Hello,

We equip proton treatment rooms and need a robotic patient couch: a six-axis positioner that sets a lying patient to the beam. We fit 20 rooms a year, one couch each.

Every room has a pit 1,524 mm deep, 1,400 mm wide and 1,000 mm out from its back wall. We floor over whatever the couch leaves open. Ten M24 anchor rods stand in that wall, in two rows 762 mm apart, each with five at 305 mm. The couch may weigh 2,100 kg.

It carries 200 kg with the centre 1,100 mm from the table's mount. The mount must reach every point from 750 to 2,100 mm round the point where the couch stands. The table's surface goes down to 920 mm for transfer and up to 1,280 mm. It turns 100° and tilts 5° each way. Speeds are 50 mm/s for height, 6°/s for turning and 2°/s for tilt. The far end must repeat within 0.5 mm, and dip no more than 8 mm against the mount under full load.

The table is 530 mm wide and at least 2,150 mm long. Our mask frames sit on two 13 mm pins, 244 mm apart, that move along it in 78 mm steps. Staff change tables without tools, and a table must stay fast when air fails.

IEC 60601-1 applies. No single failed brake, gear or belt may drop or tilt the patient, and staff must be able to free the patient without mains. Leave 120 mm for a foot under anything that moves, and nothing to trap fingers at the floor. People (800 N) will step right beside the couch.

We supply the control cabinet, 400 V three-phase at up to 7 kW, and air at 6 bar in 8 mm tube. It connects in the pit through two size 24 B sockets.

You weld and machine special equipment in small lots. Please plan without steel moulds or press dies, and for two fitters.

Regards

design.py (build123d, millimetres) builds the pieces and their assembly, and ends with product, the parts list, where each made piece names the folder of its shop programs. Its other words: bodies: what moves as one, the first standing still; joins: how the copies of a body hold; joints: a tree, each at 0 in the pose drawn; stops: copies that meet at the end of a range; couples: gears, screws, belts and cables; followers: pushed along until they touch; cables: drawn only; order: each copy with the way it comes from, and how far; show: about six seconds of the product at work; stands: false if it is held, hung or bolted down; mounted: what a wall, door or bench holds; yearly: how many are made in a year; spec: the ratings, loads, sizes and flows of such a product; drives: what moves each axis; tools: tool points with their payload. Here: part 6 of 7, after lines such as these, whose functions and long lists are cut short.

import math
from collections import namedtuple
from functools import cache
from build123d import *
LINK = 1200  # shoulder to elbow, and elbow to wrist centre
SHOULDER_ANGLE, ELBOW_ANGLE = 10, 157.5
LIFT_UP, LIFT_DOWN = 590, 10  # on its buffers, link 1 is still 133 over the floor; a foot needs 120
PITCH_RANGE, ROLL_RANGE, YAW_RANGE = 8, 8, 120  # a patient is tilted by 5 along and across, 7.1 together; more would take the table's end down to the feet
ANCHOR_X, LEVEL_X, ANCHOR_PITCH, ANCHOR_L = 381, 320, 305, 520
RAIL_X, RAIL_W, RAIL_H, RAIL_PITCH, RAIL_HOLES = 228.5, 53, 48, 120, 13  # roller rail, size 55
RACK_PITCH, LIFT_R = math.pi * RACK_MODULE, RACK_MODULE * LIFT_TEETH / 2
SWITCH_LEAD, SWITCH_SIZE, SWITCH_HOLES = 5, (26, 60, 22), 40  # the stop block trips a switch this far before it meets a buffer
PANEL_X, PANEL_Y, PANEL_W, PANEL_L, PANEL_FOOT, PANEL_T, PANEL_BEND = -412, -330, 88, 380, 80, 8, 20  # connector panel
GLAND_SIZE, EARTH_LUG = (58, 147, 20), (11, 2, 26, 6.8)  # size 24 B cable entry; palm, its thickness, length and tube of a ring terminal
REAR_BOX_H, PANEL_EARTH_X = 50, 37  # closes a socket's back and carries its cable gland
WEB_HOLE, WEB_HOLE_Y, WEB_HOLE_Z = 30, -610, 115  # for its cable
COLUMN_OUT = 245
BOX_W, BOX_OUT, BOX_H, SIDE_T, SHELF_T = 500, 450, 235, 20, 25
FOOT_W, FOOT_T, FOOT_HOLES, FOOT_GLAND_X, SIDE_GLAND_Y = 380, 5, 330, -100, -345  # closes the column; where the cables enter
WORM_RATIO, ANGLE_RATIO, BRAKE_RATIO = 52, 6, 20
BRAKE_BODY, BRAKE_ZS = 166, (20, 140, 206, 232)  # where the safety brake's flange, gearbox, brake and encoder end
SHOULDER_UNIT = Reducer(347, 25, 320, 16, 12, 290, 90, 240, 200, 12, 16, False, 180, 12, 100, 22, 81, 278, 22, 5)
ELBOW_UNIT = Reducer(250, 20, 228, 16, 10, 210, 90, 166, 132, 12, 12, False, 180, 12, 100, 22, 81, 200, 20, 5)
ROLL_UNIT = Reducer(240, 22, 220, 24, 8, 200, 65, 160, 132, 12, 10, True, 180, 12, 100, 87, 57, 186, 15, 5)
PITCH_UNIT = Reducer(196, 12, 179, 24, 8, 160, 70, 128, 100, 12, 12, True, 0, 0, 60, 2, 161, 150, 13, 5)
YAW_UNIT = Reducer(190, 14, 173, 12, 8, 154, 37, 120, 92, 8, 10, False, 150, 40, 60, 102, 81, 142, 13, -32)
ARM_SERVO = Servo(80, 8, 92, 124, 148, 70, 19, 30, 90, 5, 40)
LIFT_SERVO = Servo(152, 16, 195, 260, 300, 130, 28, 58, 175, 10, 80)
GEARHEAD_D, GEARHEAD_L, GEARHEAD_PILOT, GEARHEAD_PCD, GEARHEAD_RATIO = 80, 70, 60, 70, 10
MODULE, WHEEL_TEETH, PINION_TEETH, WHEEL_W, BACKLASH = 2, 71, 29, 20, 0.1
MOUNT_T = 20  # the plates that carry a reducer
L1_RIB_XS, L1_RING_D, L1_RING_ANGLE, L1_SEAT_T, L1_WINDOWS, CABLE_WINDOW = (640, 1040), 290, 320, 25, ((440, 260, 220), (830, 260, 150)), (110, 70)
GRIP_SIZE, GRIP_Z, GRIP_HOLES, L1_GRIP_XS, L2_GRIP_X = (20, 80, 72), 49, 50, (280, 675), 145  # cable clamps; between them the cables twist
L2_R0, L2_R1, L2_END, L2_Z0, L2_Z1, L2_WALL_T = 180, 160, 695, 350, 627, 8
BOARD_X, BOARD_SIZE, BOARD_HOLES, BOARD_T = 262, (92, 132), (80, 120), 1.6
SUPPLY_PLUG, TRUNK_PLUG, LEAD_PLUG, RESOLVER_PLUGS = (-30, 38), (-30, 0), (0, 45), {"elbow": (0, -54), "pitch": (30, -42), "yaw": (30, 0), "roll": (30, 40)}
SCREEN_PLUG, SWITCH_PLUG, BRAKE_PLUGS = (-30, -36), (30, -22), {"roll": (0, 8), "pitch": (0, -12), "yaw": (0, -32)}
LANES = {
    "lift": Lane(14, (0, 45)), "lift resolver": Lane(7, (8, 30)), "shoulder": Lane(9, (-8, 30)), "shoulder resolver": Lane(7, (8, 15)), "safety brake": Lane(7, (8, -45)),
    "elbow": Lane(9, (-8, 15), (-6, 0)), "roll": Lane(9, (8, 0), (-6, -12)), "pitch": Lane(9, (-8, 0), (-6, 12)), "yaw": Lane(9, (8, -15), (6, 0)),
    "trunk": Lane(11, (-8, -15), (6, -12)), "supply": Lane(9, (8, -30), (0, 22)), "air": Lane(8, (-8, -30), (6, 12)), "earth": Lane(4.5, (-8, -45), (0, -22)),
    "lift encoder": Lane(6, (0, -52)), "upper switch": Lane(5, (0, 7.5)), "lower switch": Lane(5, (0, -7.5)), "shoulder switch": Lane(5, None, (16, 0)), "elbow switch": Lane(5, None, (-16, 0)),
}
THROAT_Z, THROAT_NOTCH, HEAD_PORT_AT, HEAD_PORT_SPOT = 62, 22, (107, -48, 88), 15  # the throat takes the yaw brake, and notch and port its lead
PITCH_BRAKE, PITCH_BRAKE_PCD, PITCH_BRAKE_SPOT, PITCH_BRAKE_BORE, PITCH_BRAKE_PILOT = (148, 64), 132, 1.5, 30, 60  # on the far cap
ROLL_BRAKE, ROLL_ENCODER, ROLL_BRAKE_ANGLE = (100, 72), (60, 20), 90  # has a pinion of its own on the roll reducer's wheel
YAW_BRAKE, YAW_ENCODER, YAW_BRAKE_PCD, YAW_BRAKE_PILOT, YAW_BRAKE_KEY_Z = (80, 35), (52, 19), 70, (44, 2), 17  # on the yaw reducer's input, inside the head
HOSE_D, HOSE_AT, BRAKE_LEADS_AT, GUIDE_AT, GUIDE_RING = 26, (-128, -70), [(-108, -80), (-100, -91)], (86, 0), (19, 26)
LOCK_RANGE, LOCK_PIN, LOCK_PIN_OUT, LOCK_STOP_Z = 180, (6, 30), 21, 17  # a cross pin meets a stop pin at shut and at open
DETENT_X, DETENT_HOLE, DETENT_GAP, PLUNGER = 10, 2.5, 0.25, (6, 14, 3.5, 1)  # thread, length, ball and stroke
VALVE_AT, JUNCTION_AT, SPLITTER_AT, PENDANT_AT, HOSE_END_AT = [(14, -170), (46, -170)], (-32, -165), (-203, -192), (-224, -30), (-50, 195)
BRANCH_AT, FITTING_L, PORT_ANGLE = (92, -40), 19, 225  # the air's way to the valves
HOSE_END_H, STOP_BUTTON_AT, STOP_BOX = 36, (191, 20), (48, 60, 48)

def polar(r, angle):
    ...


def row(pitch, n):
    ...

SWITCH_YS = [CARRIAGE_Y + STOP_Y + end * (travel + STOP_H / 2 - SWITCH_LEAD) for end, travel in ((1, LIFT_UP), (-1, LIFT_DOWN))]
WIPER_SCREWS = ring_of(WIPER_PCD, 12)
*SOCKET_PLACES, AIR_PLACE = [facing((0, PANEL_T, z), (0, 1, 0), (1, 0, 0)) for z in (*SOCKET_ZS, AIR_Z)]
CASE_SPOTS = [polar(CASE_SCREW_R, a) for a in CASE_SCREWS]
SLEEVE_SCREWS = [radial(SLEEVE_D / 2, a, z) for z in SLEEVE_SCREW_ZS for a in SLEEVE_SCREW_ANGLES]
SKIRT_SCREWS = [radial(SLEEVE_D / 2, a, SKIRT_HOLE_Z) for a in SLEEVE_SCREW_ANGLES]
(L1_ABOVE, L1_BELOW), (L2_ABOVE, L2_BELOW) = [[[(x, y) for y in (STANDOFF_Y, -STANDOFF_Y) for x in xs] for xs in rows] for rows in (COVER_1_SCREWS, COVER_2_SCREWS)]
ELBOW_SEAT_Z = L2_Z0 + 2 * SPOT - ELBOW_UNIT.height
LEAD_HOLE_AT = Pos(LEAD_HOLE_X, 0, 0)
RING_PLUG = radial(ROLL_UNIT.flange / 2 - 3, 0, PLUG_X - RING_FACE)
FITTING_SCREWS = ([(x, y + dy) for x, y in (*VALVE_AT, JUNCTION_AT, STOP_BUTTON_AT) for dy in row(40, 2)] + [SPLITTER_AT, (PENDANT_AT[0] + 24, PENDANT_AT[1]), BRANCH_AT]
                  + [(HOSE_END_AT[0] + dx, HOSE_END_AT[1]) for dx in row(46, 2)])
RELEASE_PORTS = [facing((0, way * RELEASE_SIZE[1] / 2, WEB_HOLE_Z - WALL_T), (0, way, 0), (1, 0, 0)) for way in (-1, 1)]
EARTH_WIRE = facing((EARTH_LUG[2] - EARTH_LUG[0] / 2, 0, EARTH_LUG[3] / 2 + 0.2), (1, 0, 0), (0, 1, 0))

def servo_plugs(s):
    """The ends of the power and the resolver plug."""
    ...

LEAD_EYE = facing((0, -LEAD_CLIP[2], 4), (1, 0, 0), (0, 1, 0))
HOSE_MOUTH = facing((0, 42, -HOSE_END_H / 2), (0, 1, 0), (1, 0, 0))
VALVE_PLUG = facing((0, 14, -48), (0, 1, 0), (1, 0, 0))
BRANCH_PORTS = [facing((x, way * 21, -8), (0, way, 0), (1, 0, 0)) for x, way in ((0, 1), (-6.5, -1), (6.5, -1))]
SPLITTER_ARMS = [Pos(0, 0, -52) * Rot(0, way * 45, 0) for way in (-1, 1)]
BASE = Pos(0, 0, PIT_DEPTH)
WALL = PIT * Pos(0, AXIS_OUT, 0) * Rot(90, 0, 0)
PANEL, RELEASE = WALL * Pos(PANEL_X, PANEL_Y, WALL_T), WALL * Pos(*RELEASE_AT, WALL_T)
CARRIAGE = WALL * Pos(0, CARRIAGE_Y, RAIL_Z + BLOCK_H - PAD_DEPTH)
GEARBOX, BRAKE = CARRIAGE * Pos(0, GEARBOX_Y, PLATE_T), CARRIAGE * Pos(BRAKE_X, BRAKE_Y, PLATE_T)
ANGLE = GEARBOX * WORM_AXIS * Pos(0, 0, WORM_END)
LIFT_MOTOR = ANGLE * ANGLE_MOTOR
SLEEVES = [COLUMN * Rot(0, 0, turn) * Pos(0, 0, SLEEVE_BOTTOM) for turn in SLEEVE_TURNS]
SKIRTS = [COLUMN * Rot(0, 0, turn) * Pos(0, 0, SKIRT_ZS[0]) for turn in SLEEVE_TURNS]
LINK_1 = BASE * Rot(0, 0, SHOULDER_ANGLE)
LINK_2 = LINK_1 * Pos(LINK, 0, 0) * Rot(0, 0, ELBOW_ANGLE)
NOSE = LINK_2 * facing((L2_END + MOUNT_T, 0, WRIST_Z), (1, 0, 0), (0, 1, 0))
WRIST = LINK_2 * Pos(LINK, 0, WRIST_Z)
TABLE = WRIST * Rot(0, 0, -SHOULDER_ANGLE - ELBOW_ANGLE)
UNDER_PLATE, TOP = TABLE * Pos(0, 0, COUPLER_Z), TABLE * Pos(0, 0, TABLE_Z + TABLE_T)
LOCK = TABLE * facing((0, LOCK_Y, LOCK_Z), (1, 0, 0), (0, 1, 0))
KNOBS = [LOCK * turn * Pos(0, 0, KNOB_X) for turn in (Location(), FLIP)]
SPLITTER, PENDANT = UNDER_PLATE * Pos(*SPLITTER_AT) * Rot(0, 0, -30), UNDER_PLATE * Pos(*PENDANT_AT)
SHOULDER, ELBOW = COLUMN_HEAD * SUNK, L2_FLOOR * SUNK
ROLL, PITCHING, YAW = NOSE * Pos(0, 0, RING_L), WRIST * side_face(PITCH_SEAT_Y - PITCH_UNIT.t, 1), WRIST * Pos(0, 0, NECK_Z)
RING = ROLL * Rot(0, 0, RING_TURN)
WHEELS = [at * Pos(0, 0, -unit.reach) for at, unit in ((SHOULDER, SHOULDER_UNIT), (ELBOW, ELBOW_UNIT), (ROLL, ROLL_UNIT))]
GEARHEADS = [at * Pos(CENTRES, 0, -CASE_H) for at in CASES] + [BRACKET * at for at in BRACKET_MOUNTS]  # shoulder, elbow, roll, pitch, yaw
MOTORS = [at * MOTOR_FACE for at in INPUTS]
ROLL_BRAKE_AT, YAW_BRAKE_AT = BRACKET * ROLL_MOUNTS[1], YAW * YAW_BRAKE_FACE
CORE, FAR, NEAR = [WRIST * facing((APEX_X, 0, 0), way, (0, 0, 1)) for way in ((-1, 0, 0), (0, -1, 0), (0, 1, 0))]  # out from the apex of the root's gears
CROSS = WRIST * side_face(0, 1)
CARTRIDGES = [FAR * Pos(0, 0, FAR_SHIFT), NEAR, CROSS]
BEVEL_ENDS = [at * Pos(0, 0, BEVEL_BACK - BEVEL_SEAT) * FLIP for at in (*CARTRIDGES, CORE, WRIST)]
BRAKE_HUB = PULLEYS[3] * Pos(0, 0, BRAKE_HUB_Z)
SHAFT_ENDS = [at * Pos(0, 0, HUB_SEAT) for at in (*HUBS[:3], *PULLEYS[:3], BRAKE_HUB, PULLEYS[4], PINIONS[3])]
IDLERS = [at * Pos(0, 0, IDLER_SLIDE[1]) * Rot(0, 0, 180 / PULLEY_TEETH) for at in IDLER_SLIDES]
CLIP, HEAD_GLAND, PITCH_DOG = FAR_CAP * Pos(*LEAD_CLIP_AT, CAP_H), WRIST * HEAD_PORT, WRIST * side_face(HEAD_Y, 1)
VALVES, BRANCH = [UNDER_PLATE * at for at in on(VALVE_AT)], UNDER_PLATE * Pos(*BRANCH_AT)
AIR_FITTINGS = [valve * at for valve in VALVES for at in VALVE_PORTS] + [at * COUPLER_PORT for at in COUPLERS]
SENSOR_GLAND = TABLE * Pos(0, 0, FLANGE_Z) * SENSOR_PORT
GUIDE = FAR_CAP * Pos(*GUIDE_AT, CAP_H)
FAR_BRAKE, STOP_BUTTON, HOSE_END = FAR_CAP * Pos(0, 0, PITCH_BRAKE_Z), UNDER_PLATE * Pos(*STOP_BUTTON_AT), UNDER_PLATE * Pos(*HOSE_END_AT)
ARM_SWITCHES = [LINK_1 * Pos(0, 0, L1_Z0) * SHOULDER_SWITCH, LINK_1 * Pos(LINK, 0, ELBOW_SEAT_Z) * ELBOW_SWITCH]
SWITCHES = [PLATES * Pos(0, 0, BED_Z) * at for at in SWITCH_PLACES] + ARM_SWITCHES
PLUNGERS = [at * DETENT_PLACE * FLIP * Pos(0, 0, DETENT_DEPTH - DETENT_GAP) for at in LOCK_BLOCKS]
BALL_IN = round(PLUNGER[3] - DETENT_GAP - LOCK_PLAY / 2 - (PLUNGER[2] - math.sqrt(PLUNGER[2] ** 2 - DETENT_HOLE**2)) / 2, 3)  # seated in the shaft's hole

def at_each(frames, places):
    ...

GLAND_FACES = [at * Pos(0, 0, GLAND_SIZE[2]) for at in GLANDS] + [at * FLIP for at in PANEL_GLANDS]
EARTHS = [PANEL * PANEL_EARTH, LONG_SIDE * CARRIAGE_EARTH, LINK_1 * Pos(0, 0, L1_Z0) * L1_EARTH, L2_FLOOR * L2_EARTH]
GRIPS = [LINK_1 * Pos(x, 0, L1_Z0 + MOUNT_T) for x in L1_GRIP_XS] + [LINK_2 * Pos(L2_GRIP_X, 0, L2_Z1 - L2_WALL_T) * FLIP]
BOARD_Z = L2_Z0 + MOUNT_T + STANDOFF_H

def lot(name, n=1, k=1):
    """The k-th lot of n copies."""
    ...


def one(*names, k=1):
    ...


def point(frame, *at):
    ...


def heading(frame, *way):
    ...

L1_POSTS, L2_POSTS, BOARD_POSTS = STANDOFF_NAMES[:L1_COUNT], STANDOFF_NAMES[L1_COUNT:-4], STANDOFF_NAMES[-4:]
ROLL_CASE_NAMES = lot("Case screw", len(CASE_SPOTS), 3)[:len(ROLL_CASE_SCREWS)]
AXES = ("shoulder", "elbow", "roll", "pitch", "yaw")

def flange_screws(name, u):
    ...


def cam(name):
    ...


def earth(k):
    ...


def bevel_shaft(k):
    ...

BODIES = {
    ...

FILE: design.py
    "near shaft": bevel_shaft(2) + ["Small bevel-1"],
    "yaw shaft": ["Yaw shaft-1", "Small bevel-3", "Bevel washer-4", "Bevel screw-4", "Small key-4", "Small key-5", "Coupling-1", "Gearhead output-5"],
}


def hinge(name, carrier, frame, moves=None, **more):
    """About the frame's z axis."""
    return {"name": name, "type": "hinge", "on": carrier, "moves": moves or name, "at": point(frame, 0, 0, 0), "axis": heading(frame, 0, 0, 1), **more}


def couple(follows, driver, ratio, between, **more):
    return {"follows": follows, "drive": driver, **({"ratio": ratio} if ratio else {}), "between": between, **more}


CARRIERS = ("carriage", "link 2", "link 2", "link 2", "link 2")
JOINTS = [
    {"name": "lift", "type": "slide", "on": "frame", "moves": "carriage", "at": point(CARRIAGE, 0, 0, 0), "axis": [0, 0, 1], "range": [-LIFT_DOWN, LIFT_UP]},
    hinge("shoulder", "carriage", SHOULDER, "link 1", range=[-180, 180]),
    hinge("elbow", "link 1", LINK_2 * Pos(0, 0, L2_Z0), "link 2", range=[-180 - ELBOW_ANGLE, 180 - ELBOW_ANGLE]),
    hinge("roll", "link 2", ROLL, "fork", range=[-ROLL_RANGE, ROLL_RANGE]),
    hinge("pitch", "fork", CROSS, "head", range=[-PITCH_RANGE, PITCH_RANGE]),
    hinge("yaw", "head", YAW, "table", range=[-YAW_RANGE, YAW_RANGE]),
    hinge("lock", "table", LOCK, range=[0, LOCK_RANGE], holds_by=["Wave washer-1", "Lock knob-1"]),  # 230 N mm of friction and 170 from the balls; the studs' pull goes through the shaft's axis and doesn't turn it
    *[{"name": f"detent {k}", "type": "slide", "on": "table", "moves": f"detent {k}", "at": point(at, 0, 0, 0), "axis": heading(at, 0, 0, -1), "range": [-BALL_IN, PLUNGER[3] - BALL_IN]}
      for k, at in enumerate(PLUNGERS, 1)],
    hinge("lift pinion", "carriage", GEARBOX), hinge("brake pinion", "carriage", BRAKE), hinge("brake disc", "carriage", BRAKE), hinge("worm", "carriage", ANGLE), hinge("lift rotor", "carriage", LIFT_MOTOR),
    *[hinge(f"{axis} wheel", carrier, at) for axis, carrier, at in zip(AXES, CARRIERS, WHEELS)],
    *[hinge(f"{axis} pinion", carrier, at) for axis, carrier, at in zip(AXES[:3], CARRIERS, GEARHEADS)],
    *[hinge(f"{axis} rotor", carrier, at) for axis, carrier, at in zip(AXES, CARRIERS, MOTORS)],
    hinge("pitch input", "fork", PITCHING), hinge("far shaft", "fork", FAR), hinge("pitch tube", "fork", CORE), hinge("pitch pulley", "link 2", GEARHEADS[3]),
    hinge("yaw input", "head", YAW), hinge("cross shaft", "head", CROSS), hinge("near shaft", "fork", NEAR), hinge("yaw shaft", "fork", CORE),
    hinge("roll brake pinion", "link 2", ROLL_BRAKE_AT), hinge("far idler", "fork", IDLERS[0]), hinge("near idler", "fork", IDLERS[1]),
]
COUPLES = [
    *[couple(name, "lift", way * math.degrees(1 / LIFT_R), [f"Lift pinion-{k}", f"Rack-{k}"], unit=True) for k, (name, way) in enumerate((("lift pinion", 1), ("brake pinion", -1)), 1)],
    couple("worm", "lift pinion", WORM_RATIO, ["Worm-1", "Worm wheel-1"], unit=True),
    couple("brake disc", "brake pinion", BRAKE_RATIO, ["Safety brake disc-1", "Safety brake rotor-1"], unit=True),
    couple("lift rotor", "worm", ANGLE_RATIO, ["Angle gearhead input-1", "Angle gearhead output-1"], unit=True),
    *[couple(f"{axis} wheel", axis, u.ratio, one(f"{axis.title()} input", f"{axis.title()} hub"), unit=True) for axis, u in zip(AXES, (SHOULDER_UNIT, ELBOW_UNIT, ROLL_UNIT))],
    *[couple(f"{axis} pinion", f"{axis} wheel", -WHEEL_TEETH / PINION_TEETH, one("Spur pinion", "Spur wheel", k=k)) for k, axis in enumerate(AXES[:3], 1)],
    couple("roll brake pinion", "roll wheel", -WHEEL_TEETH / PINION_TEETH, ["Spur pinion-4", "Spur wheel-3"]),
    couple("pitch input", "pitch", PITCH_UNIT.ratio, one("Pitch input", "Pitch hub"), unit=True),
    couple("far shaft", "pitch input", None, ["Pulley-4", "Pulley-1"], belt="Wrist belt-1"),
    couple("pitch tube", "far shaft", -1, ["Driving bevel-1", "Driven bevel-1"]),
    couple("pitch pulley", "pitch tube", None, ["Tube pulley-1", "Pulley-5"], belt="Motor belt-1"),
    couple("yaw input", "yaw", YAW_UNIT.ratio, one("Yaw input", "Yaw hub"), unit=True),
    couple("cross shaft", "yaw input", -1, ["Small bevel-2", "Small bevel-4"]),
    couple("near shaft", "cross shaft", None, ["Pulley-3", "Pulley-2"], belt="Wrist belt-2"),
    couple("yaw shaft", "near shaft", -1, ["Small bevel-3", "Small bevel-1"]),
    *[couple(f"{side} idler", f"{side} shaft", None, one("Idler", "Pulley", k=k), belt=f"Wrist belt-{k}") for k, side in enumerate(("far", "near"), 1)],
    *[couple(f"{axis} rotor", shaft, way * GEARHEAD_RATIO, one("Gearhead input", "Gearhead output", k=k), unit=True)
      for k, (axis, shaft, way) in enumerate(zip(AXES, ("shoulder pinion", "elbow pinion", "roll pinion", "pitch pulley", "yaw shaft"), (1, 1, 1, 1, -1)), 1)],
]


def joined(how, first, others):
    return [[first, other, how] for other in others]


JOINS = [
    *joined("weld", "Base plate-1", lot("Web", 2)), *joined("weld", "Bed-1", lot("Web", 2)), *[[f"Buffer lug-{k}", f"Web-{2 - k % 2}", "weld"] for k in range(1, 5)],
    *joined("press", "Bed-1", lot("Rack dowel", 4)),
    *joined("weld", "Carriage plate-1", one("Long side", "Short side") + lot("Shelf", 2)), *joined("weld", "Long side-1", lot("Shelf", 2)), *joined("weld", "Short side-1", lot("Shelf", 2)),
    *joined("weld", "Column-1", lot("Shelf", 2) + one("Collar", "Column head")),
    *[join for plate in one("Link 1 floor", "Link 1 deck") for join in joined("weld", plate, lot("Link 1 side", 2) + one("Shoulder band", "Elbow band", "Hub ring", "Middle rib", "End rib"))],

    *[join for side in lot("Link 1 side", 2) for join in joined("weld", side, one("Shoulder band", "Elbow band", "Middle rib", "End rib", "Elbow seat"))], *joined("weld", "Elbow seat-1", one("End rib", "Elbow band")),
    *[join for plate in one("Link 2 floor", "Link 2 roof", "Link 2 band") for join in joined("weld", plate, lot("Link 2 side", 2))], *joined("weld", "Link 2 band-1", one("Link 2 floor", "Link 2 roof")),
    *[join for k in (1, 2) for join in joined("weld", f"Nose bar-{k}", ["Link 2 roof-1", f"Link 2 side-{3 - k}"])],
    *[join for link in ("Link 1", "Link 2") for join in joined("glue", f"{link} seam tape-1", one(f"{link} left cover", f"{link} right cover"))],
    *joined("press", "Pitch tube-1", lot("Bush", 2) + one("Tube bearing inner")), *joined("glue", "Pitch tube-1", ["Tube bearing inner-2", "Tube spacer-1"]), *joined("snap", "Pitch tube-1", lot("Circlip", 2)),
    *[join for k in (1, 2, 3) for join in joined("press", f"Cartridge-{k}", lot("Shaft bearing outer", 2, k)) + joined("press", f"Bevel shaft-{k}", lot("Shaft bearing inner", 2, k))],
    ["Tube bearing outer-1", "Bearing carrier-1", "press"], ["Tube bearing outer-2", "Roll input-1", "press"],
    ["Support bearing outer-1", "Fork-1", "glue"], ["Support bearing inner-1", "Cartridge-3", "press"], ["Case seal-1", "Roll gear case-1", "press"], *joined("press", "Fork-1", lot("Cap dowel", 2)),
    ["Lock pin-1", "Lock shaft-1", "press"], *joined("press", "Lock block-2", lot("Lock stop", 2)), *[join for k in (1, 2) for join in joined("press", f"Lock block-{k}", lot("Block dowel", 2, k))],
    *[[f"Dowel-{k}", copy, "press"] for k, copy in enumerate(one("Link 1 floor", "Elbow seat", "Roll hub", "Pitch hub", "Force sensor", "Force sensor") + lot("Nose bar", 2), 1)],
    *joined("clamp", "Coupling-1", ["Yaw shaft-1", "Gearhead output-5"]),
    *[[f"Gearhead input-{k}", f"Rotor-{k}", "clamp"] for k in range(1, 6)], ["Angle gearhead input-1", "Lift rotor-1", "clamp"], ["Worm-1", "Angle gearhead output-1", "clamp"],
    *[[f"Coupler-{k}", f"Stud-{k}", "clamp"] for k in (1, 2)],
    ["End ring-1", "Tabletop-1", "glue"], *[join for k in (1, 2) for join in joined("press", f"Index bar-{k}", lot("Bar pin", 2, k))],
]

X, Y, Z, BACK, LEFT, RIGHT = (1, 0, 0), (0, 1, 0), (0, 0, 1), (0, 0, -1), (-1, 0, 0), (0, -1, 0)


def put(copies, frame=BASE, way=Z, travel=60):
    return {"put": [copies] if isinstance(copies, str) else copies, "from": heading(frame, *way), "travel": travel}


def move(frame, way, travel):
    return [round(travel * v, 3) for v in heading(frame, *way)]


def group(name, *steps):
    return {"group": name, "steps": [{"put": steps[0]}, *steps[1:]]}


def unit(name):
    return one(f"{name} reducer", f"{name} hub", f"{name} input", f"{name} seal") + lot(f"{name} bearing", 2)


def bearing(name, k):
    return one(f"{name} bearing inner", f"{name} bearing outer", k=k)


def end_screw(k):
    return [put(copy, SHAFT_ENDS[k - 1], Z, 30) for copy in one("End washer", "End screw", k=k)]


def bevel_screw(k, travel=20):
    return [put(copy, BEVEL_ENDS[k - 1], Z, travel) for copy in one("Bevel washer", "Bevel screw", k=k)]


def fit_drive(k):
    at = GEARHEADS[k - 1]
    wheel = [put(f"Spur pinion-{k}", at), *end_screw(k)] if k < 4 else [put("Pulley-5", at), *end_screw(8)] if k == 4 else []
    return [put(one("Gearhead", "Gearhead output", "Gearhead input", k=k), at, BACK), put(lot("Gearhead screw", 4, k), at), *wheel,
            put(one("Stator", "Rotor", "Motor brake", "Resolver", k=k), at, BACK), put(lot("Motor screw", 4, k), at, BACK, 160)]


def fit_swing(k, name, u, at, travel):
    """The gear case with its drive goes onto one face of the plate, the reducer with its wheel onto the other."""
    return [group(f"{name} drive", [f"Gear case-{k}"], put(f"Cable guide-{k}", at, BACK, 180), put(lot("Guide screw", 3, k), at, BACK), *fit_drive(k)),
            put(f"@{name} drive", at, BACK, travel), put(lot("Case screw", len(CASE_SPOTS), k), at, BACK),
            group(f"{name} gear", unit(name), put(f"Spur wheel-{k}", at, BACK), put(lot("Wheel screw", 6, k), at, BACK)),
            put(f"@{name} gear", at, Z, 160), put(flange_screws(name, u), at, Z, 100), put(cam(name)[0], at, Z, 100), put(cam(name)[1:], at, Z, 100)]


def build_cartridge(k, gear=None):
    at = CARTRIDGES[k - 1]
    return [group(f"cartridge {k}", [f"Cartridge-{k}"], put(bearing("Shaft", 2 * k - 1), at, BACK), put(f"Bearing spacer-{k}", at), put(bearing("Shaft", 2 * k), at), put(f"Bevel shaft-{k}", at, BACK, 100),
                  put(f"Small key-{k}", at, X, 10), put(f"Large key-{k}", at, X, 10), *([put(gear, at, BACK, 30), *bevel_screw(k)] if gear else [])),
            put(f"@cartridge {k}", at, Z, 140), put(lot("Cartridge screw", 4, k), at)]


def fit_covers(link, frame, above, below):
    screws = lot(f"{link} cover screw", len(above + below))
    return [put(f"{link} left cover-1", frame, Y, 300), put(f"{link} right cover-1", frame, RIGHT, 300), put(screws[:len(above)], frame, Z, 15), put(screws[len(above):], frame, BACK, 15),
            {"put": [f"{link} seam tape-1"], "in_place": "wound"}]  # the tape is laid on from its roll


def fit_earth(k):
    return [put(copy, EARTHS[k - 1], Z, 20) for copy in earth(k)]


def fit_gland(k):
    return [put(f"Cable gland-{k}", GLAND_FACES[k - 1], Z, 20), put(lot("Gland screw", 4, k), GLAND_FACES[k - 1], Z, 30)]


def fit_belt(k, pulleys, side):
    return [group(f"belt {k}", [f"Pulley-{p}" for p in pulleys] + [f"Idler slide-{k}"], put(one("Idler axle", "Idler", k=k), side), {"put": [f"Wrist belt-{k}"], "in_place": "wound"}),
            put(f"@belt {k}", side), *[step for p in pulleys if p < 4 for step in end_screw(p + 3)], put(lot("Slide washer", 2, k), side), put(lot("Idler screw", 2, k), side)]


def lift_unit(name, parts, k):
    return group(name, parts, *[put(copy, WALL, BACK) for copy in one("Lift pinion", "Lift washer", "Lift pinion screw", k=k)])


ORDER = [
    {"put": ["Wall plate-1"]}, put(lot("Anchor", 10), WALL, BACK),
    group("bed", ["Base plate-1"], put(lot("Web", 2), WALL), put("Bed-1", WALL), put(["Buffer lug-1", "Buffer lug-3"], WALL, LEFT), put(["Buffer lug-2", "Buffer lug-4"], WALL, X),
          put(lot("Buffer", 2), BASE, BACK), put(lot("Buffer", 2, 2)), put(lot("Levelling sleeve", 10), WALL, Z, 30),
          put(lot("Rail", 2), WALL), put(lot("Rail screw", 2 * RAIL_HOLES), WALL, Z, 80), put(lot("Rack", 2), WALL), put(lot("Rack screw", 16), WALL, Z, 80), put(lot("Rack dowel", 4), WALL, Z, 80),
          put(lot("Limit switch", 2), WALL, X), put(lot("Switch screw", 4), WALL, X)),
    put("@bed", WALL), put(lot("Frame bolt", 10), WALL, Z, 85),
    put("Connector panel-1", WALL), put(lot("Panel screw", 2), WALL), put(lot("Socket", 2) + ["Air inlet-1"]), put("Inlet nut-1", BASE, BACK, 20), *fit_earth(1),
    put(lot("Rear box", 2), BASE, BACK), put(lot("Socket screw", 8)), *fit_gland(4), *fit_gland(5), put("Release unit-1", WALL), put(lot("Release unit screw", 4), WALL, Z, 170),
    group("carriage", ["Carriage plate-1"], put(one("Long side", "Short side"), WALL), put(lot("Shelf", 2), WALL, Z, 460), put("Column-1", travel=260), put("Collar-1", travel=680), put("Column head-1"),
          *fit_swing(1, "Shoulder", SHOULDER_UNIT, SHOULDER, 1720), *[put(f"Sleeve-{k}", at, X, 220) for k, at in enumerate(SLEEVES, 1)],
          *[put(f"Sleeve screw-{k}", at, Z, 15) for k, at in enumerate(at_each(SLEEVES, SLEEVE_SCREWS), 1)], *[put(f"Skirt-{k}", at, X, 220) for k, at in enumerate(SKIRTS, 1)],
          *[put(f"Skirt screw-{k}", at, Z, 15) for k, at in enumerate(at_each(SKIRTS, SKIRT_SCREWS), 1)], put("Column foot-1", BASE, BACK), put(lot("Foot screw", 4), BASE, BACK),
          *fit_gland(1), *fit_gland(2), *fit_gland(3), *fit_earth(2),
          put(lot("Runner block", 4), WALL, BACK), put(lot("Block screw", 16), WALL, BACK)),
    put("@carriage", travel=1520), put("Stop block-1", WALL, LEFT), put("Stop block-2", WALL, X), put(lot("Stop screw", 4), WALL),
    lift_unit("safety brake", one("Safety brake", "Safety brake rotor", "Safety brake disc"), 2), put("@safety brake", WALL, Z, 560), put(lot("Brake screw", 6), WALL),
    lift_unit("lift gearbox", one("Worm gearbox", "Worm wheel", "Worm"), 1), put("@lift gearbox", WALL, Z, 300), put(lot("Gearbox screw", 4), WALL, Z, 260),
    put(one("Angle gearhead", "Angle gearhead output", "Angle gearhead input"), ANGLE), put(lot("Angle screw", 4), ANGLE),
    put(one("Lift stator", "Lift rotor", "Lift brake", "Lift resolver"), travel=80), put(lot("Lift motor screw", 4), travel=320),
    group("floor", ["Floor plate-1"], put("Wiper-1", BASE, BACK), put("Wiper ring-1", BASE, BACK), put(lot("Wiper screw", len(WIPER_SCREWS)), BASE, BACK)), put("@floor", travel=200), put(lot("Floor screw", 4)),
    group("link 1", ["Link 1 floor-1"], put(lot("Link 1 side", 2) + ["Hub ring-1"]), put(one("Shoulder band", "Elbow band", "Middle rib", "End rib"), travel=130), put("Elbow seat-1", travel=80), put("Link 1 deck-1"),
          put("Dowel-1", BASE, BACK), put("Dowel-2"),  # pressed in until half stands out, against an anvil that comes through the hatch's and the floor's opening
          put(L1_POSTS[:len(L1_ABOVE)]), put(L1_POSTS[len(L1_ABOVE):], BASE, BACK), {"put": lot("Cable clamp", 2), "path": [move(LINK_1, X, 120), move(LINK_1, BACK, 150)]},
          put(lot("Link 1 clamp screw", 4), BASE, BACK), *[{"put": [copy], "path": [move(LINK_1, Z, 20), move(LINK_1, (-3, 2, 0), 140), move(LINK_1, BACK, 100)]} for copy in earth(3)],
          put("Limit switch-3", BASE, BACK), put(lot("Switch screw", 2, 3), BASE, BACK), {"put": ["Limit switch-4"], "path": [move(LINK_1, X, 40), move(LINK_1, Z, 60)]}, put(lot("Switch screw", 2, 4))),
    put("@link 1"), put(lot("Shoulder hub screw", SHOULDER_UNIT.hub_n), travel=180), put("Hatch-1"), put(lot("Hatch screw", 6)),
    group("fork", ["Fork-1"], *build_cartridge(1),
          {"put": ["Driven bevel-1"], "path": [move(WRIST, Y, 39), move(WRIST, LEFT, 220)]}, *bevel_screw(1, 180),
          group("shafts", ["Pitch tube-1"], put("Bush-1", CORE, BACK), put("Bush-2", CORE), put(bearing("Tube", 1), CORE, BACK), put("Tube key-1", CORE, X, 10), put("Driving bevel-1", CORE, BACK), put("Circlip-1", CORE, BACK, 20),
                put("Bearing carrier-1", CORE, Z, 320), put("Carrier O-ring-1", CORE, BACK, 120), put("Yaw shaft-1", CORE, BACK, 400), put("Small key-4", CORE, X, 10), put("Small bevel-3", CORE, BACK, 30), *bevel_screw(4)),
          put("@shafts", CORE, Z, 160), *build_cartridge(2, "Small bevel-1"),
          group("head", ["Head-1"], group("yaw gear", unit("Yaw"), put(one("Yaw brake", "Yaw brake rotor"), BASE, BACK, 90), put(lot("Yaw brake screw", 4), BASE, BACK),
                                          put("Small bevel-4", BASE, BACK, 30), *bevel_screw(5)),
                put("@yaw gear", travel=140), put(flange_screws("Yaw", YAW_UNIT)), put("Yaw stop-1"), put(lot("Yaw stop screw", 3)), put("Sensor gland-4", HEAD_GLAND, Z, 15)),
          put("@head", WRIST, X, 260), group("pitch gear", unit("Pitch"), put("Dowel-4", PITCHING)), put("@pitch gear", FAR, Z, 100), put(lot("Pitch flange screw", PITCH_UNIT.n), FAR), put(lot("Pitch hub screw", PITCH_UNIT.hub_n), FAR, Z, 100),
          *build_cartridge(3, "Small bevel-2"), put(bearing("Support", 1), NEAR), put("Pitch dog-1", NEAR), put(lot("Pitch dog screw", 2), NEAR, Z, 80), put(lot("Cap dowel", 2), FAR),
          *fit_belt(1, (1, 4), FAR), *fit_belt(2, (2, 3), NEAR), put("Bearing spacer-4", FAR, Z, 70), put("Large key-4", BRAKE_HUB, X, 10),
          group("far cap", ["Far cap-1"], put(one("Pitch brake", "Pitch brake rotor"), FAR), put(lot("Pitch brake screw", 3), FAR, BACK)),
          put("Near cap-1", NEAR), put(lot("Cap screw", 14), NEAR), put("Screw plug-1", NEAR), put("@far cap", FAR, Z, 90), put(lot("Cap screw", 14, 2), FAR), *end_screw(7), put("Screw plug-2", FAR), put("Screw plug-3"),
          put("Hose guide-1", FAR), put(lot("Hose guide screw", 2), FAR), put("Lead clip-1", FAR), put("Lead clip screw-1", FAR)),
    group("wrist", ["Nose plate-1"], put("Adapter ring-1", ROLL), put("Screw plug-4", RING * RING_PLUG), put("Roll stop-1", ROLL), put(unit("Roll"), ROLL, Z, 110), put("Dowel-3", ROLL), put(lot("Roll flange screw", ROLL_UNIT.n), ROLL, Z, 110),
          put("@fork", ROLL, Z, 290), put(lot("Roll hub screw", ROLL_UNIT.hub_n), CORE, Z, 190), put("Spur wheel-3", CORE, Z, 120), put(lot("Wheel screw", 6, 3), CORE),
          put(bearing("Tube", 2), CORE, Z, 120), put("Tube spacer-1", CORE, Z, 120),
          group("roll drive", ["Roll gear case-1"], put("Case seal-1", CORE), *fit_drive(3),
                put(one("Roll brake", "Roll brake rotor"), CORE), put(lot("Roll brake screw", 4), ROLL), put("Spur pinion-4", ROLL), *end_screw(9)),
          put("@roll drive", CORE, Z, 120), put(ROLL_CASE_NAMES, CORE), put("Tube key-2", CORE, X, 10), put("Tube pulley-1", CORE, Z, 100), put("Circlip-2", CORE), put("Small key-5", CORE, X, 10), put("Coupling-1", CORE),
          group("wrist drives", ["Motor bracket-1"], put("Motor slide-1", ROLL), put(lot("Slide washer", 4, 2), CORE), put(lot("Motor slide screw", 4), CORE), *fit_drive(4), *fit_drive(5),
                {"put": ["Motor belt-1"], "in_place": "wound"}),  # hung on its pulley; the slide is drawn out and clamped once the bracket is on
          put("@wrist drives", CORE, Z, 230), put(lot("Bracket screw", 4), CORE, Z, 110)),
    group("link 2", ["Link 2 floor-1"], put(lot("Link 2 side", 2)), put("Link 2 band-1"), put("Link 2 roof-1"), put(lot("Nose bar", 2), NOSE), *fit_swing(2, "Elbow", ELBOW_UNIT, ELBOW, 400),
          put(L2_POSTS[:len(L2_ABOVE)] + BOARD_POSTS, travel=280), put(L2_POSTS[len(L2_ABOVE):], BASE, BACK), put("Feedback board-1", travel=280), put(lot("Board screw", 4), travel=280), *fit_earth(4),
          {"put": ["Cable clamp-3"], "path": [move(LINK_2, X, 130), move(LINK_2, Z, 120)]}, put(lot("Link 2 clamp screw", 2)),
          put(["Dowel-7", "Dowel-8"], NOSE), put("@wrist", NOSE, Z, 380), *[{"put": lot("Nose screw", 4, k), "path": [move(NOSE, Z, 45), move(NOSE, Y, way * 120)]} for k, way in ((1, 1), (2, -1))],
          put(["Sensor gland-2", "Sensor gland-3"], NOSE, Z, 15), *fit_covers("Link 2", LINK_2, L2_ABOVE, L2_BELOW), put("Hose gland-1", NOSE, Z, 30)),
    put("@link 2", travel=110), put(lot("Elbow hub screw", ELBOW_UNIT.hub_n), BASE, BACK, 130), *fit_covers("Link 1", LINK_1, L1_ABOVE, L1_BELOW),
    group("sensor", ["Force sensor-1"], put("Dowel-5", BASE, BACK), put("Dowel-6")), put("@sensor"), put(lot("Yaw hub screw", YAW_UNIT.hub_n)), put("Sensor gland-1", SENSOR_GLAND, Z, 15),
    group("coupler", ["Coupler plate-1"], *[put(one("Coupler", "Coupler cylinder", "Coupler sensor", k=k), BASE, BACK) for k in (1, 2)],
          *[step for k in (1, 2) for step in (group(f"lock block {k}", [f"Lock block-{k}"], put(lot("Block dowel", 2, k))), put(f"@lock block {k}", BASE, BACK))],
          put(lot("Valve", 2) + one("Hose end", "Air branch", "Yaw dog"), BASE, BACK),
          put(lot("Lock stop", 2), TABLE, LEFT, 20), put(one("Stop box", "Stop button"), BASE, BACK), put(one("Junction box", "Lamp"), BASE, BACK), put(["Splitter-1"] + lot("Sensor plug", 2), BASE, BACK), put(one("Hand switch clip", "Hand switch"), BASE, BACK),
          put(lot("Coupler screw", 8) + lot("Lock screw", 8) + lot("Dog screw", 2) + lot("Fitting screw", len(FITTING_SCREWS))), *[put(f"Air fitting-{k}", at, Z, 10) for k, at in enumerate(AIR_FITTINGS, 1)]),
    put("@coupler", travel=140), put(lot("Sensor screw", 8)),
    group("table", ["Tabletop-1"], put("End ring-1", TABLE, RIGHT), put(lot("Cheek", 2), BASE, BACK), put(lot("Lip screw", 2), BASE, BACK), put("Cross web-1", BASE, BACK, 80),
          put(lot("Cross screw", 2), TABLE, LEFT), put(lot("Cross screw", 2, 2), TABLE, X), put("Adapter plate-1", BASE, BACK), put(lot("Cheek screw", 6), BASE, BACK, 130), put(lot("Stud", 4), BASE, BACK),
          *[step for k in (1, 2) for step in (group(f"bar {k}", [f"Index bar-{k}"], put(lot("Bar pin", 2, k)), put(lot("Bar post", 2, k), BASE, BACK), put(lot("Post screw", 2, k))), put(f"@bar {k}"))],
          put(lot("Bar clamp", 4), BASE, BACK), put(lot("Thumb screw", 4), BASE, BACK)),
    put("@table", travel=90), put("Lock shaft-1", LOCK, Z, 480),  # in use it stays in, and the studs pass its flats
    put("Lock pin-1", BASE, BACK, 35), *[put(one("Plunger", "Plunger ball", k=k), BASE, BACK, 35) for k in (1, 2)],
    *[step for k, at in enumerate(KNOBS, 1) for step in (put(f"Wave washer-{k}", at), put(f"Lock knob-{k}", at), put(f"Knob screw-{k}", at, X, 15))],
]


def via(body, frame, at, way):
    return [body, point(frame, *at), heading(frame, *way)]


def cable(d, finish, *stations):
    return {"d": d, "finish": finish, "through": list(stations)}


def from_socket(source, u, v):
    """Through the rear box and its gland, which takes the loop's pull."""
    return [via("frame", PANEL * source, (-u, v, z), BACK) for z in (-13, -PANEL_T - REAR_BOX_H - GLAND_SIZE[2], -190)]


def pit_loop(source, u, v):
    """Hangs in a loop that is long enough for the lowest stroke, and enters the carriage by its gland; u and v are its place in the glands."""
    drop, out = LOOPS[source]
    return [via("carriage", CARRIAGE, (PANEL_X - u, -drop - v, out), Z), via("carriage", CARRIAGE, (PANEL_X - u, -480, COLUMN_OUT + v), Y),
            *[via("carriage", CARRIAGE, (x, SIDE_GLAND_Y + u, COLUMN_OUT + v), X) for x in (-BOX_W / 2 - SIDE_T - GLAND_SIZE[2], -BOX_W / 2)]]


def from_panel(source, u, v):
    return ([via("frame", PANEL * source, (0, 0, z), BACK) for z in (-16, -190)] if source is AIR_PLACE else from_socket(source, u, v)) + pit_loop(source, u, v)


def up_column(u, v):
    return [via("carriage", CARRIAGE, (FOOT_GLAND_X - u, y, COLUMN_OUT + v), Y) for y in (-BOX_H - FOOT_T - GLAND_SIZE[2], -BOX_H)]


def in_clamp(k, u, v):
    return [via("link 1" if k < 3 else "link 2", GRIPS[k - 1], (x, v, GRIP_Z - u), X) for x in row(GRIP_SIZE[0], 2)]


def through_shoulder(u, v):
    return [via("carriage", LINK_1, (u, v, -260), Z), via("carriage", LINK_1, (u, v, 0), Z), via("link 1", LINK_1, (u, v, 165), Z), via("link 1", LINK_1, (75, v, 240 - u), X), *in_clamp(1, u, v)]


def through_elbow(u, v):
    return [via("link 1", LINK_1, (L1_RIB_XS[0], v, 226 - u), X), *in_clamp(2, u, v), via("link 1", LINK_1, (L1_RIB_XS[1], v, 210 - u), X),
            via("link 1", LINK_1, (LINK - 60, v, 200 - u), X), via("link 1", LINK_1, (LINK + u, v, ELBOW_SEAT_Z), Z), via("link 2", LINK_1, (LINK + u, v, 425), Z)]


def to_elbow(source, lane):
    """Up the column, through the shoulder's bore, along link 1 and through the elbow's bore."""
    return [*from_panel(source, *lane.gland), *up_column(*lane.gland), *through_shoulder(*lane.bore), *through_elbow(*lane.bore)]


def arm_cable(name, finish, source, *stations):
    lane = LANES[name]
    return cable(lane.d, finish, *to_elbow(source, lane), *in_clamp(3, *lane.bore), *stations)


def from_lug(k):
    return [via(("frame", "carriage", "link 1", "link 2")[k - 1], EARTHS[k - 1] * EARTH_WIRE, (0, 0, 0), Z)]


def from_port(at, out=0):
    return [via("table", at, (0, 0, out), Z)]


def to_plug(body, at, behind, out):
    return [via(body, at, (0, behind, out), RIGHT), via(body, at, (0, 0, 0), BACK)]


def from_board(x, y):
    return via("link 2", LINK_2, (BOARD_X + x, y, BOARD_Z + 12), Z)


def from_switch(k, t):
    """Out of a switch on link 1, and through the plate that it sits on."""
    at = ARM_SWITCHES[k]
    return [via("link 1", at, (SWITCH_SIZE[1] / 2, 0, 17), X), via("link 1", at * LEAD_HOLE_AT, (0, 0, 0), BACK), via("link 1", at * LEAD_HOLE_AT, (0, 0, -t), BACK)]


def hose(u):
    """From the gland on link 2, under the wrist and through the guide; a free bow of 620 then lets the table turn, which takes 450 at the most."""
    bow = (("fork", (-20, 228, -120), (8, 1, 5)), ("head", (112, 312, -68), (1, 10, 1.5)), ("table", (32, 398, -42), (-10, 0, 1)), ("table", (HOSE_END_AT[0], 305, -22), (0, -20, 1)))
    return [via("link 2", NOSE, (HOSE_AT[0] + u, HOSE_AT[1], 30), Z), via("link 2", WRIST, (-290, -190 + u, -140), (3, -1, -3)), via("fork", WRIST, (-90, -205 + u, -275), X),
            via("fork", WRIST, (85, -200 + u, -150), (1, 0, 2.5)), via("fork", GUIDE, (GUIDE_RING[0], 0, GUIDE_RING[1] - u), Y),
            *[via(body, UNDER_PLATE * Pos(*at), (u * way[1] / math.hypot(*way[:2]), -u * way[0] / math.hypot(*way[:2]), 0), way) for body, at, way in bow], via("table", HOSE_END * HOSE_MOUTH, (-u, 0, -20), BACK)]


def to_gland(u):
    return [via("link 2", LINK_2, (480, -120 + u, 392), X), via("link 2", NOSE, (HOSE_AT[0] + u, HOSE_AT[1], -60), Z)]


def through_nose(k):
    return [via("link 2", NOSE, (*BRAKE_LEADS_AT[k], z), Z) for z in (-60, 50)]


def under_plate(*stations):
    return [via("table", UNDER_PLATE, at, way) for at, way in stations]


def backward(stations):
    return [[body, at, [-v + 0 for v in way]] for body, at, way in stations[::-1]]


POWER, SIGNAL = SOCKET_PLACES
LOOPS, BOND = {POWER: (720, 35), SIGNAL: (660, 110), AIR_PLACE: (640, 140)}, LANES["earth"]
PLUGS = [[motor * at for at in servo_plugs(ARM_SERVO)] for motor in MOTORS]
LIFT_PLUGS = [LIFT_MOTOR * at for at in servo_plugs(LIFT_SERVO)]
ORANGE, GREEN, LEAD_GREY, RUBBER, EARTH = "#e2701c rubber", "#3f8f4a rubber", "#8d8d86 rubber", "black rubber", "#a9c22e rubber"
COIL = PENDANT * Pos(0, 22, -46) * Rot(0, 0, -40)

# Electrics. The cabinet (not drawn) plugs into the two sockets of the connector panel: 46 poles for power, 108 for signals.
# 400 V three-phase, fused at 32 A in the cabinet: feeds its six servo drives, which limit each motor's current.
#   Lift motor, 6.5 A and 20 A peak: drive 1, cable 14 mm, 4 x 2.5 with a pair each for brake and thermal protector.
#   Shoulder, elbow, roll, pitch and yaw motors, 1.8 A and 5.5 A peak: drives 2 to 6, cables 9 mm, 4 x 0.75 with the same pairs.
#   Each motor is earthed by its cable; a 4 mm2 earth wire bonds panel, carriage, link 1 and link 2, each on a bare spot. Only 24 V goes on to wrist and table.
#   At rest the brakes hold and the motors are off; their heat leaves through the steel frames.
# 24 V for the brakes, from the cabinet's safety board: six motor brakes (3.5 A in all, each fused at 2 A) and the safety brake (2.1 A, fused at 3.15 A, its own cable).
#   Roll, pitch and yaw brakes (1.1, 1.7 and 1 A) share one output, fused at 5 A, and a 0.75 mm2 pair of the supply cable. The board gives each a 2.5 A fuse and a 5 mm lead, 6 x 0.34, with its encoder's lines.
#   Letting go of the hand switch, or a limit switch, ramps the drives down in 0.3 s; a timer relay then opens their contactors, and the ten brakes close on axes that stand.
#   The stop button under the table, in two channels with the room's, does so at once and without software. So does the safety board
#   when the safety brake's encoder runs over 75 mm/s, or when it or the encoder of the roll, pitch or yaw brake parts from its motor's resolver.
# 24 V from the release unit's own battery, fused at 5 A: frees the patient without mains, drives or cabinet. Its 11 mm cable goes into the power socket's rear box.
#   Its pendant (not drawn) hangs in the room. The key takes the brakes of lift, shoulder and elbow off the cabinet, and opens the stop circuit; a button for each axis opens them while it is held.
#   The arm is then pushed aside by hand. The lift sinks at 22 mm/s at most, its motor loaded by three 47 ohm resistors. The wrist stays braked, so the table keeps level.
#   If a brake's lead is broken or the worm sticks, a 19 mm socket on a long bar goes through the pit's hatch onto the lift motor: 1 mm a turn, with 15 N m against both brakes.
# 24 V, fused at 2 A, by the signal socket: the safety brake's encoder (6 mm), two limit switches on the bed, and by the 9 mm supply cable the feedback board in link 2.
#   That cable also carries the bus and the lines of hand switch, stop button and the two limit switches on link 1. They stop the shoulder at 175 degrees either way, and the elbow at a fold
#   of 170 or -148, before the hose's loop reaches link 1. From there to 180 an axis only creeps, on the cabinet's service key, and the hose is lifted by hand.
#   Lift and shoulder resolvers run straight to the signal socket; those of elbow, roll, pitch and yaw plug into the board and go on in the 11 mm trunk, each with its screen.
#   The cabinet counts the resolvers' turns on a battery. Lift, shoulder and elbow are mastered where their switches trip; the wrist once, by level and gauge, and its three encoders keep that zero.
#   The board fuses the 24 V for those encoders, and for the coupler lead, which runs in the hose to the junction box: force sensor, two valves, two lock sensors, hand switch, stop button.
# Air, 6 bar: inlet on the panel, 8 mm tube through both bores and the hose to the branch, 6 mm tubes through a valve to each coupler.
CABLES = [
    *[cable(d, finish, *from_panel(source, u, v), *[via("carriage", CARRIAGE, (x, SIDE_GLAND_Y - u, COLUMN_OUT + v), X) for x in (BOX_W / 2, BOX_W / 2 + SIDE_T + GLAND_SIZE[2])],
            via("carriage", at, (-100 - v, 0, -10), Z), via("carriage", at, (-60, 0, 62), X), via("carriage", at, (0, 0, 0), BACK))
      for (d, (u, v), _), finish, source, at in zip((LANES["lift"], LANES["lift resolver"]), (ORANGE, GREEN), SOCKET_PLACES, LIFT_PLUGS)],
    *[cable(d, finish, *from_panel(source, *spot), *up_column(*spot), *to_plug("carriage", at, 90, out))
      for (d, spot, _), finish, source, at, out in zip((LANES["shoulder"], LANES["shoulder resolver"]), (ORANGE, GREEN), SOCKET_PLACES, PLUGS[0], (60, 35))],
    cable(LANES["safety brake"].d, LEAD_GREY, *from_panel(POWER, *LANES["safety brake"].gland), via("carriage", BRAKE, (-BRAKE_BODY / 2, -15, 180), X)),
    cable(LANES["lift encoder"].d, GREEN, *from_panel(SIGNAL, *LANES["lift encoder"].gland), via("carriage", BRAKE, (-150, -25, 200), (1, 0, 0.5)), via("carriage", BRAKE, (-54, -15, 219), X)),
    cable(LANES["elbow"].d, ORANGE, *to_elbow(POWER, LANES["elbow"]), via("link 2", LINK_2, (12, 0, 510), Z), via("link 2", PLUGS[1][0], (0, 0, 0), BACK)),
    *[arm_cable(axis, ORANGE, POWER, *to_plug("link 2", plugs[0], 110, 62)) for axis, plugs in zip(AXES[2:], PLUGS[2:])],
    arm_cable("trunk", GREEN, SIGNAL, *backward([from_board(*TRUNK_PLUG)])),
    arm_cable("supply", LEAD_GREY, SIGNAL, *backward([from_board(*SUPPLY_PLUG)])),
    cable(BOND.d, EARTH, *from_socket(POWER, *BOND.gland)[:2], via("frame", PANEL, (26, -105, 148), (1, 0, -1)), via("frame", PANEL, (PANEL_EARTH_X + 3, -50, 135), Y), *backward(from_lug(1))),
    cable(BOND.d, EARTH, *from_lug(1), via("frame", PANEL, (PANEL_EARTH_X, -60, 115), RIGHT), via("frame", PANEL, (30, -190, 125), RIGHT), *pit_loop(POWER, *BOND.gland), via("carriage", CARRIAGE, (-212, -348, 186), BACK), *backward(from_lug(2))),
    cable(BOND.d, EARTH, *from_lug(2), via("carriage", CARRIAGE, (-185, -350, 185), X), *up_column(*BOND.gland), *through_shoulder(*BOND.bore), via("link 1", LINK_1, (530, -30, 215), X), *backward(from_lug(3))),
    cable(BOND.d, EARTH, *from_lug(3), *through_elbow(*BOND.bore), *in_clamp(3, *BOND.bore), via("link 2", LINK_2, (265, -72, 430), (0.4, -0.1, -1)), *backward(from_lug(4))),
    cable(7, GREEN, from_board(*RESOLVER_PLUGS["elbow"]), via("link 2", LINK_2, (150, -56, 585), (-2, 0, 1)), via("link 2", PLUGS[1][1], (0, 0, 0), BACK)),
    *[cable(7, GREEN, from_board(*RESOLVER_PLUGS[axis]), *to_plug("link 2", plugs[1], 50, 32)) for axis, plugs in zip(AXES[2:], PLUGS[2:])],
    *[cable(d, LEAD_GREY, via("frame", at, (0, -SWITCH_SIZE[2] / 2, 13), RIGHT), via("frame", WALL, (x + 10, y, 190), BACK), via("frame", WALL, (x, y - 50, 140), RIGHT),
            via("frame", WALL, (x, -1490, 140), RIGHT), via("frame", WALL, (x - 25, -1517, 140 + v), LEFT), via("frame", WALL, (-380, -1517, 140 + v), LEFT), via("frame", WALL, (-450, -1440, 75 - v), Y),
            via("frame", WALL, (-450, -800, 75 - v), Y), *backward(from_socket(SIGNAL, u, v)))
      for at, y, x, (d, (u, v), _) in zip(SWITCHES, SWITCH_YS, (232, 245), (LANES["upper switch"], LANES["lower switch"]))],
    *[cable(LANES[name].d, LEAD_GREY, *start, *in_clamp(3, *LANES[name].bore), *backward([from_board(SWITCH_PLUG[0] + x, SWITCH_PLUG[1])])) for name, x, start in (
        ("shoulder switch", -3, [*from_switch(0, MOUNT_T), via("link 1", LINK_1, (195, 38, 208), (2, -1, 0)), *in_clamp(1, *LANES["shoulder switch"].bore), *through_elbow(*LANES["shoulder switch"].bore)]),
        ("elbow switch", 3, [*from_switch(1, L1_SEAT_T), *through_elbow(*LANES["elbow switch"].bore)[-3:]]))],
    cable(5, RUBBER, from_board(*BRAKE_PLUGS["roll"]), via("link 2", LINK_2, (310, 40, 580), (1, 0, 0.6)), via("link 2", LINK_2, (480, 25, 585), X), via("link 2", ROLL_BRAKE_AT, (0, 0, -ROLL_BRAKE[1] - ROLL_ENCODER[1]), Z)),
    cable(5, RUBBER, from_board(*BRAKE_PLUGS["pitch"]), via("link 2", LINK_2, (310, -100, 420), (1, -0.5, -1)), via("link 2", LINK_2, (480, -100, 382), X), *through_nose(0),
          via("link 2", WRIST, (-370, -116, -66), (4, -1, 1)), via("fork", WRIST, (-305, -185, -10), (1, -1.2, 1)), via("fork", WRIST, (-210, -228, 25), X), via("fork", FAR_BRAKE, (-PITCH_BRAKE[0] / 2, 0, 45), X)),
    cable(5, RUBBER, from_board(*BRAKE_PLUGS["yaw"]), via("link 2", LINK_2, (310, -70, 420), (1, 0, -0.5)), via("link 2", LINK_2, (480, -90, 376), X), *through_nose(1),
          via("link 2", WRIST, (-366, -112, -72), (4, -1.5, 1.5)), via("fork", WRIST, (-300, -180, -12), (1, -1, 1)), via("fork", WRIST, (-210, -196, 46), (4, 0.6, 1)), via("fork", CLIP * LEAD_EYE, (0, 0, 0), Z),
          via("fork", WRIST, (0, -186, 84), X), via("head", WRIST, (72, -172, 96), (1, 1, 0)), *backward([via("head", HEAD_GLAND, (0, 0, z), Z) for z in (YAW_BRAKE[0] / 2 - HEAD_PORT_AT[0], 15)])),
    cable(LANES["trunk"].d, LEAD_GREY, via("frame", RELEASE * RELEASE_PORTS[0], (0, 0, 0), Z), via("frame", RELEASE * RELEASE_PORTS[0], (0, 0, 100), Z),
          *[via("frame", WALL, (x, WEB_HOLE_Y, WEB_HOLE_Z), LEFT) for x in (LEVEL_X, -LEVEL_X)], via("frame", WALL, (-390, -470, 170), Y), *backward(from_socket(POWER, *LANES["trunk"].gland)[:2])),
    cable(HOSE_D, RUBBER, *hose(0)),

    arm_cable("air", "#2f6fd0 rubber", AIR_PLACE, via("link 2", LINK_2, (300, -100, 460), (1, -0.4, -1)), *to_gland(-4), *hose(-4),
          *under_plate(((HOSE_END_AT[0] + 4, 175, -17), RIGHT), ((-10, 140, -13), X), ((100, 70, -10), RIGHT)), *backward(from_port(BRANCH * BRANCH_PORTS[0]))),
    cable(7, RUBBER, from_board(*LEAD_PLUG), via("link 2", LINK_2, (340, -20, 412), (1, -1, -0.3)), *to_gland(4), *hose(4),
          *under_plate(((HOSE_END_AT[0] - 4, 175, -17), RIGHT), ((-105, 60, -12), RIGHT), ((-100, -70, -12), RIGHT), ((JUNCTION_AT[0], -135, -20), RIGHT))),
    *[cable(4, LEAD_GREY, *under_plate(((JUNCTION_AT[0] + 14 - 26 * k, -135, -30), Y), ((x - 22, -112 + 12 * k, -36), X)), *backward(from_port(valve * VALVE_PLUG, 10))) for k, (valve, (x, _)) in enumerate(zip(VALVES, VALVE_AT))],
    *[cable(6, RUBBER, *from_port(BRANCH * port), *backward(from_port(inlet, FITTING_L))) for port, inlet in zip(BRANCH_PORTS[1:], AIR_FITTINGS[0:4:2])],
    cable(6, LEAD_GREY, *from_port(AIR_FITTINGS[1], FITTING_L), *under_plate(((8, -240, -45), BACK), ((-35, -236, -68), LEFT), ((-82, -228, -42), (-1, 0.3, 1.5))), *backward(from_port(AIR_FITTINGS[4], FITTING_L))),
    cable(6, RUBBER, *from_port(AIR_FITTINGS[3], FITTING_L), *under_plate(((48, -242, -42), BACK), ((68, -236, -64), X), ((86, -226, -40), Z)), *backward(from_port(AIR_FITTINGS[5], FITTING_L))),
    cable(5, LEAD_GREY, via("table", SPLITTER * SPLITTER_ARMS[1], (0, 0, 58), Z), *under_plate(((-135, -228, -10), X), ((-90, -215, -45), (1, 0.3, -1)), ((-54, -185, -50), X))),
    cable(5, LEAD_GREY, via("table", SPLITTER * SPLITTER_ARMS[0], (0, 0, 58), Z), *under_plate(((-225, -110, -6), (0.6, 1, 0)), ((-175, -80, -30), (1, 0, -1)), ((-150, -110, -62), RIGHT), ((-150, -142, -61), RIGHT))),
    cable(5, LEAD_GREY, *under_plate(((150, -142, -61), Y), ((105, -108, -50), (-1, 0, 0.5)), ((5, -96, -26), LEFT), ((JUNCTION_AT[0], -135, -38), RIGHT))),
    cable(6, LEAD_GREY, *under_plate(((STOP_BUTTON_AT[0], STOP_BUTTON_AT[1] - STOP_BOX[1] / 2, -20), RIGHT), ((125, -85, -24), (-2, -1, 0)), ((15, -102, -20), LEFT), ((JUNCTION_AT[0] + 14, -135, -12), RIGHT))),
    cable(5, LEAD_GREY, *from_port(SENSOR_GLAND), *from_port(SENSOR_GLAND, 15), *under_plate(((-84, -120, -15), RIGHT), ((-54, -155, -15), X))),
    cable(4.5, "#efece2 rubber", via("table", PENDANT, (0, 0, -12), Z),
          *[via("table", COIL, (r * c, k, 1.25 * r * s - 6), (-s, 0, 1.25 * c)) for k in range(11) for r, (c, s) in [(36 - k / 2, polar(1, 180 + 90 * k))]],
          *under_plate(((-180, -60, -10), (1, -1, 0)), ((-100, -105, -10), (1, -0.5, 0)), ((-54, -145, -30), X))),
]
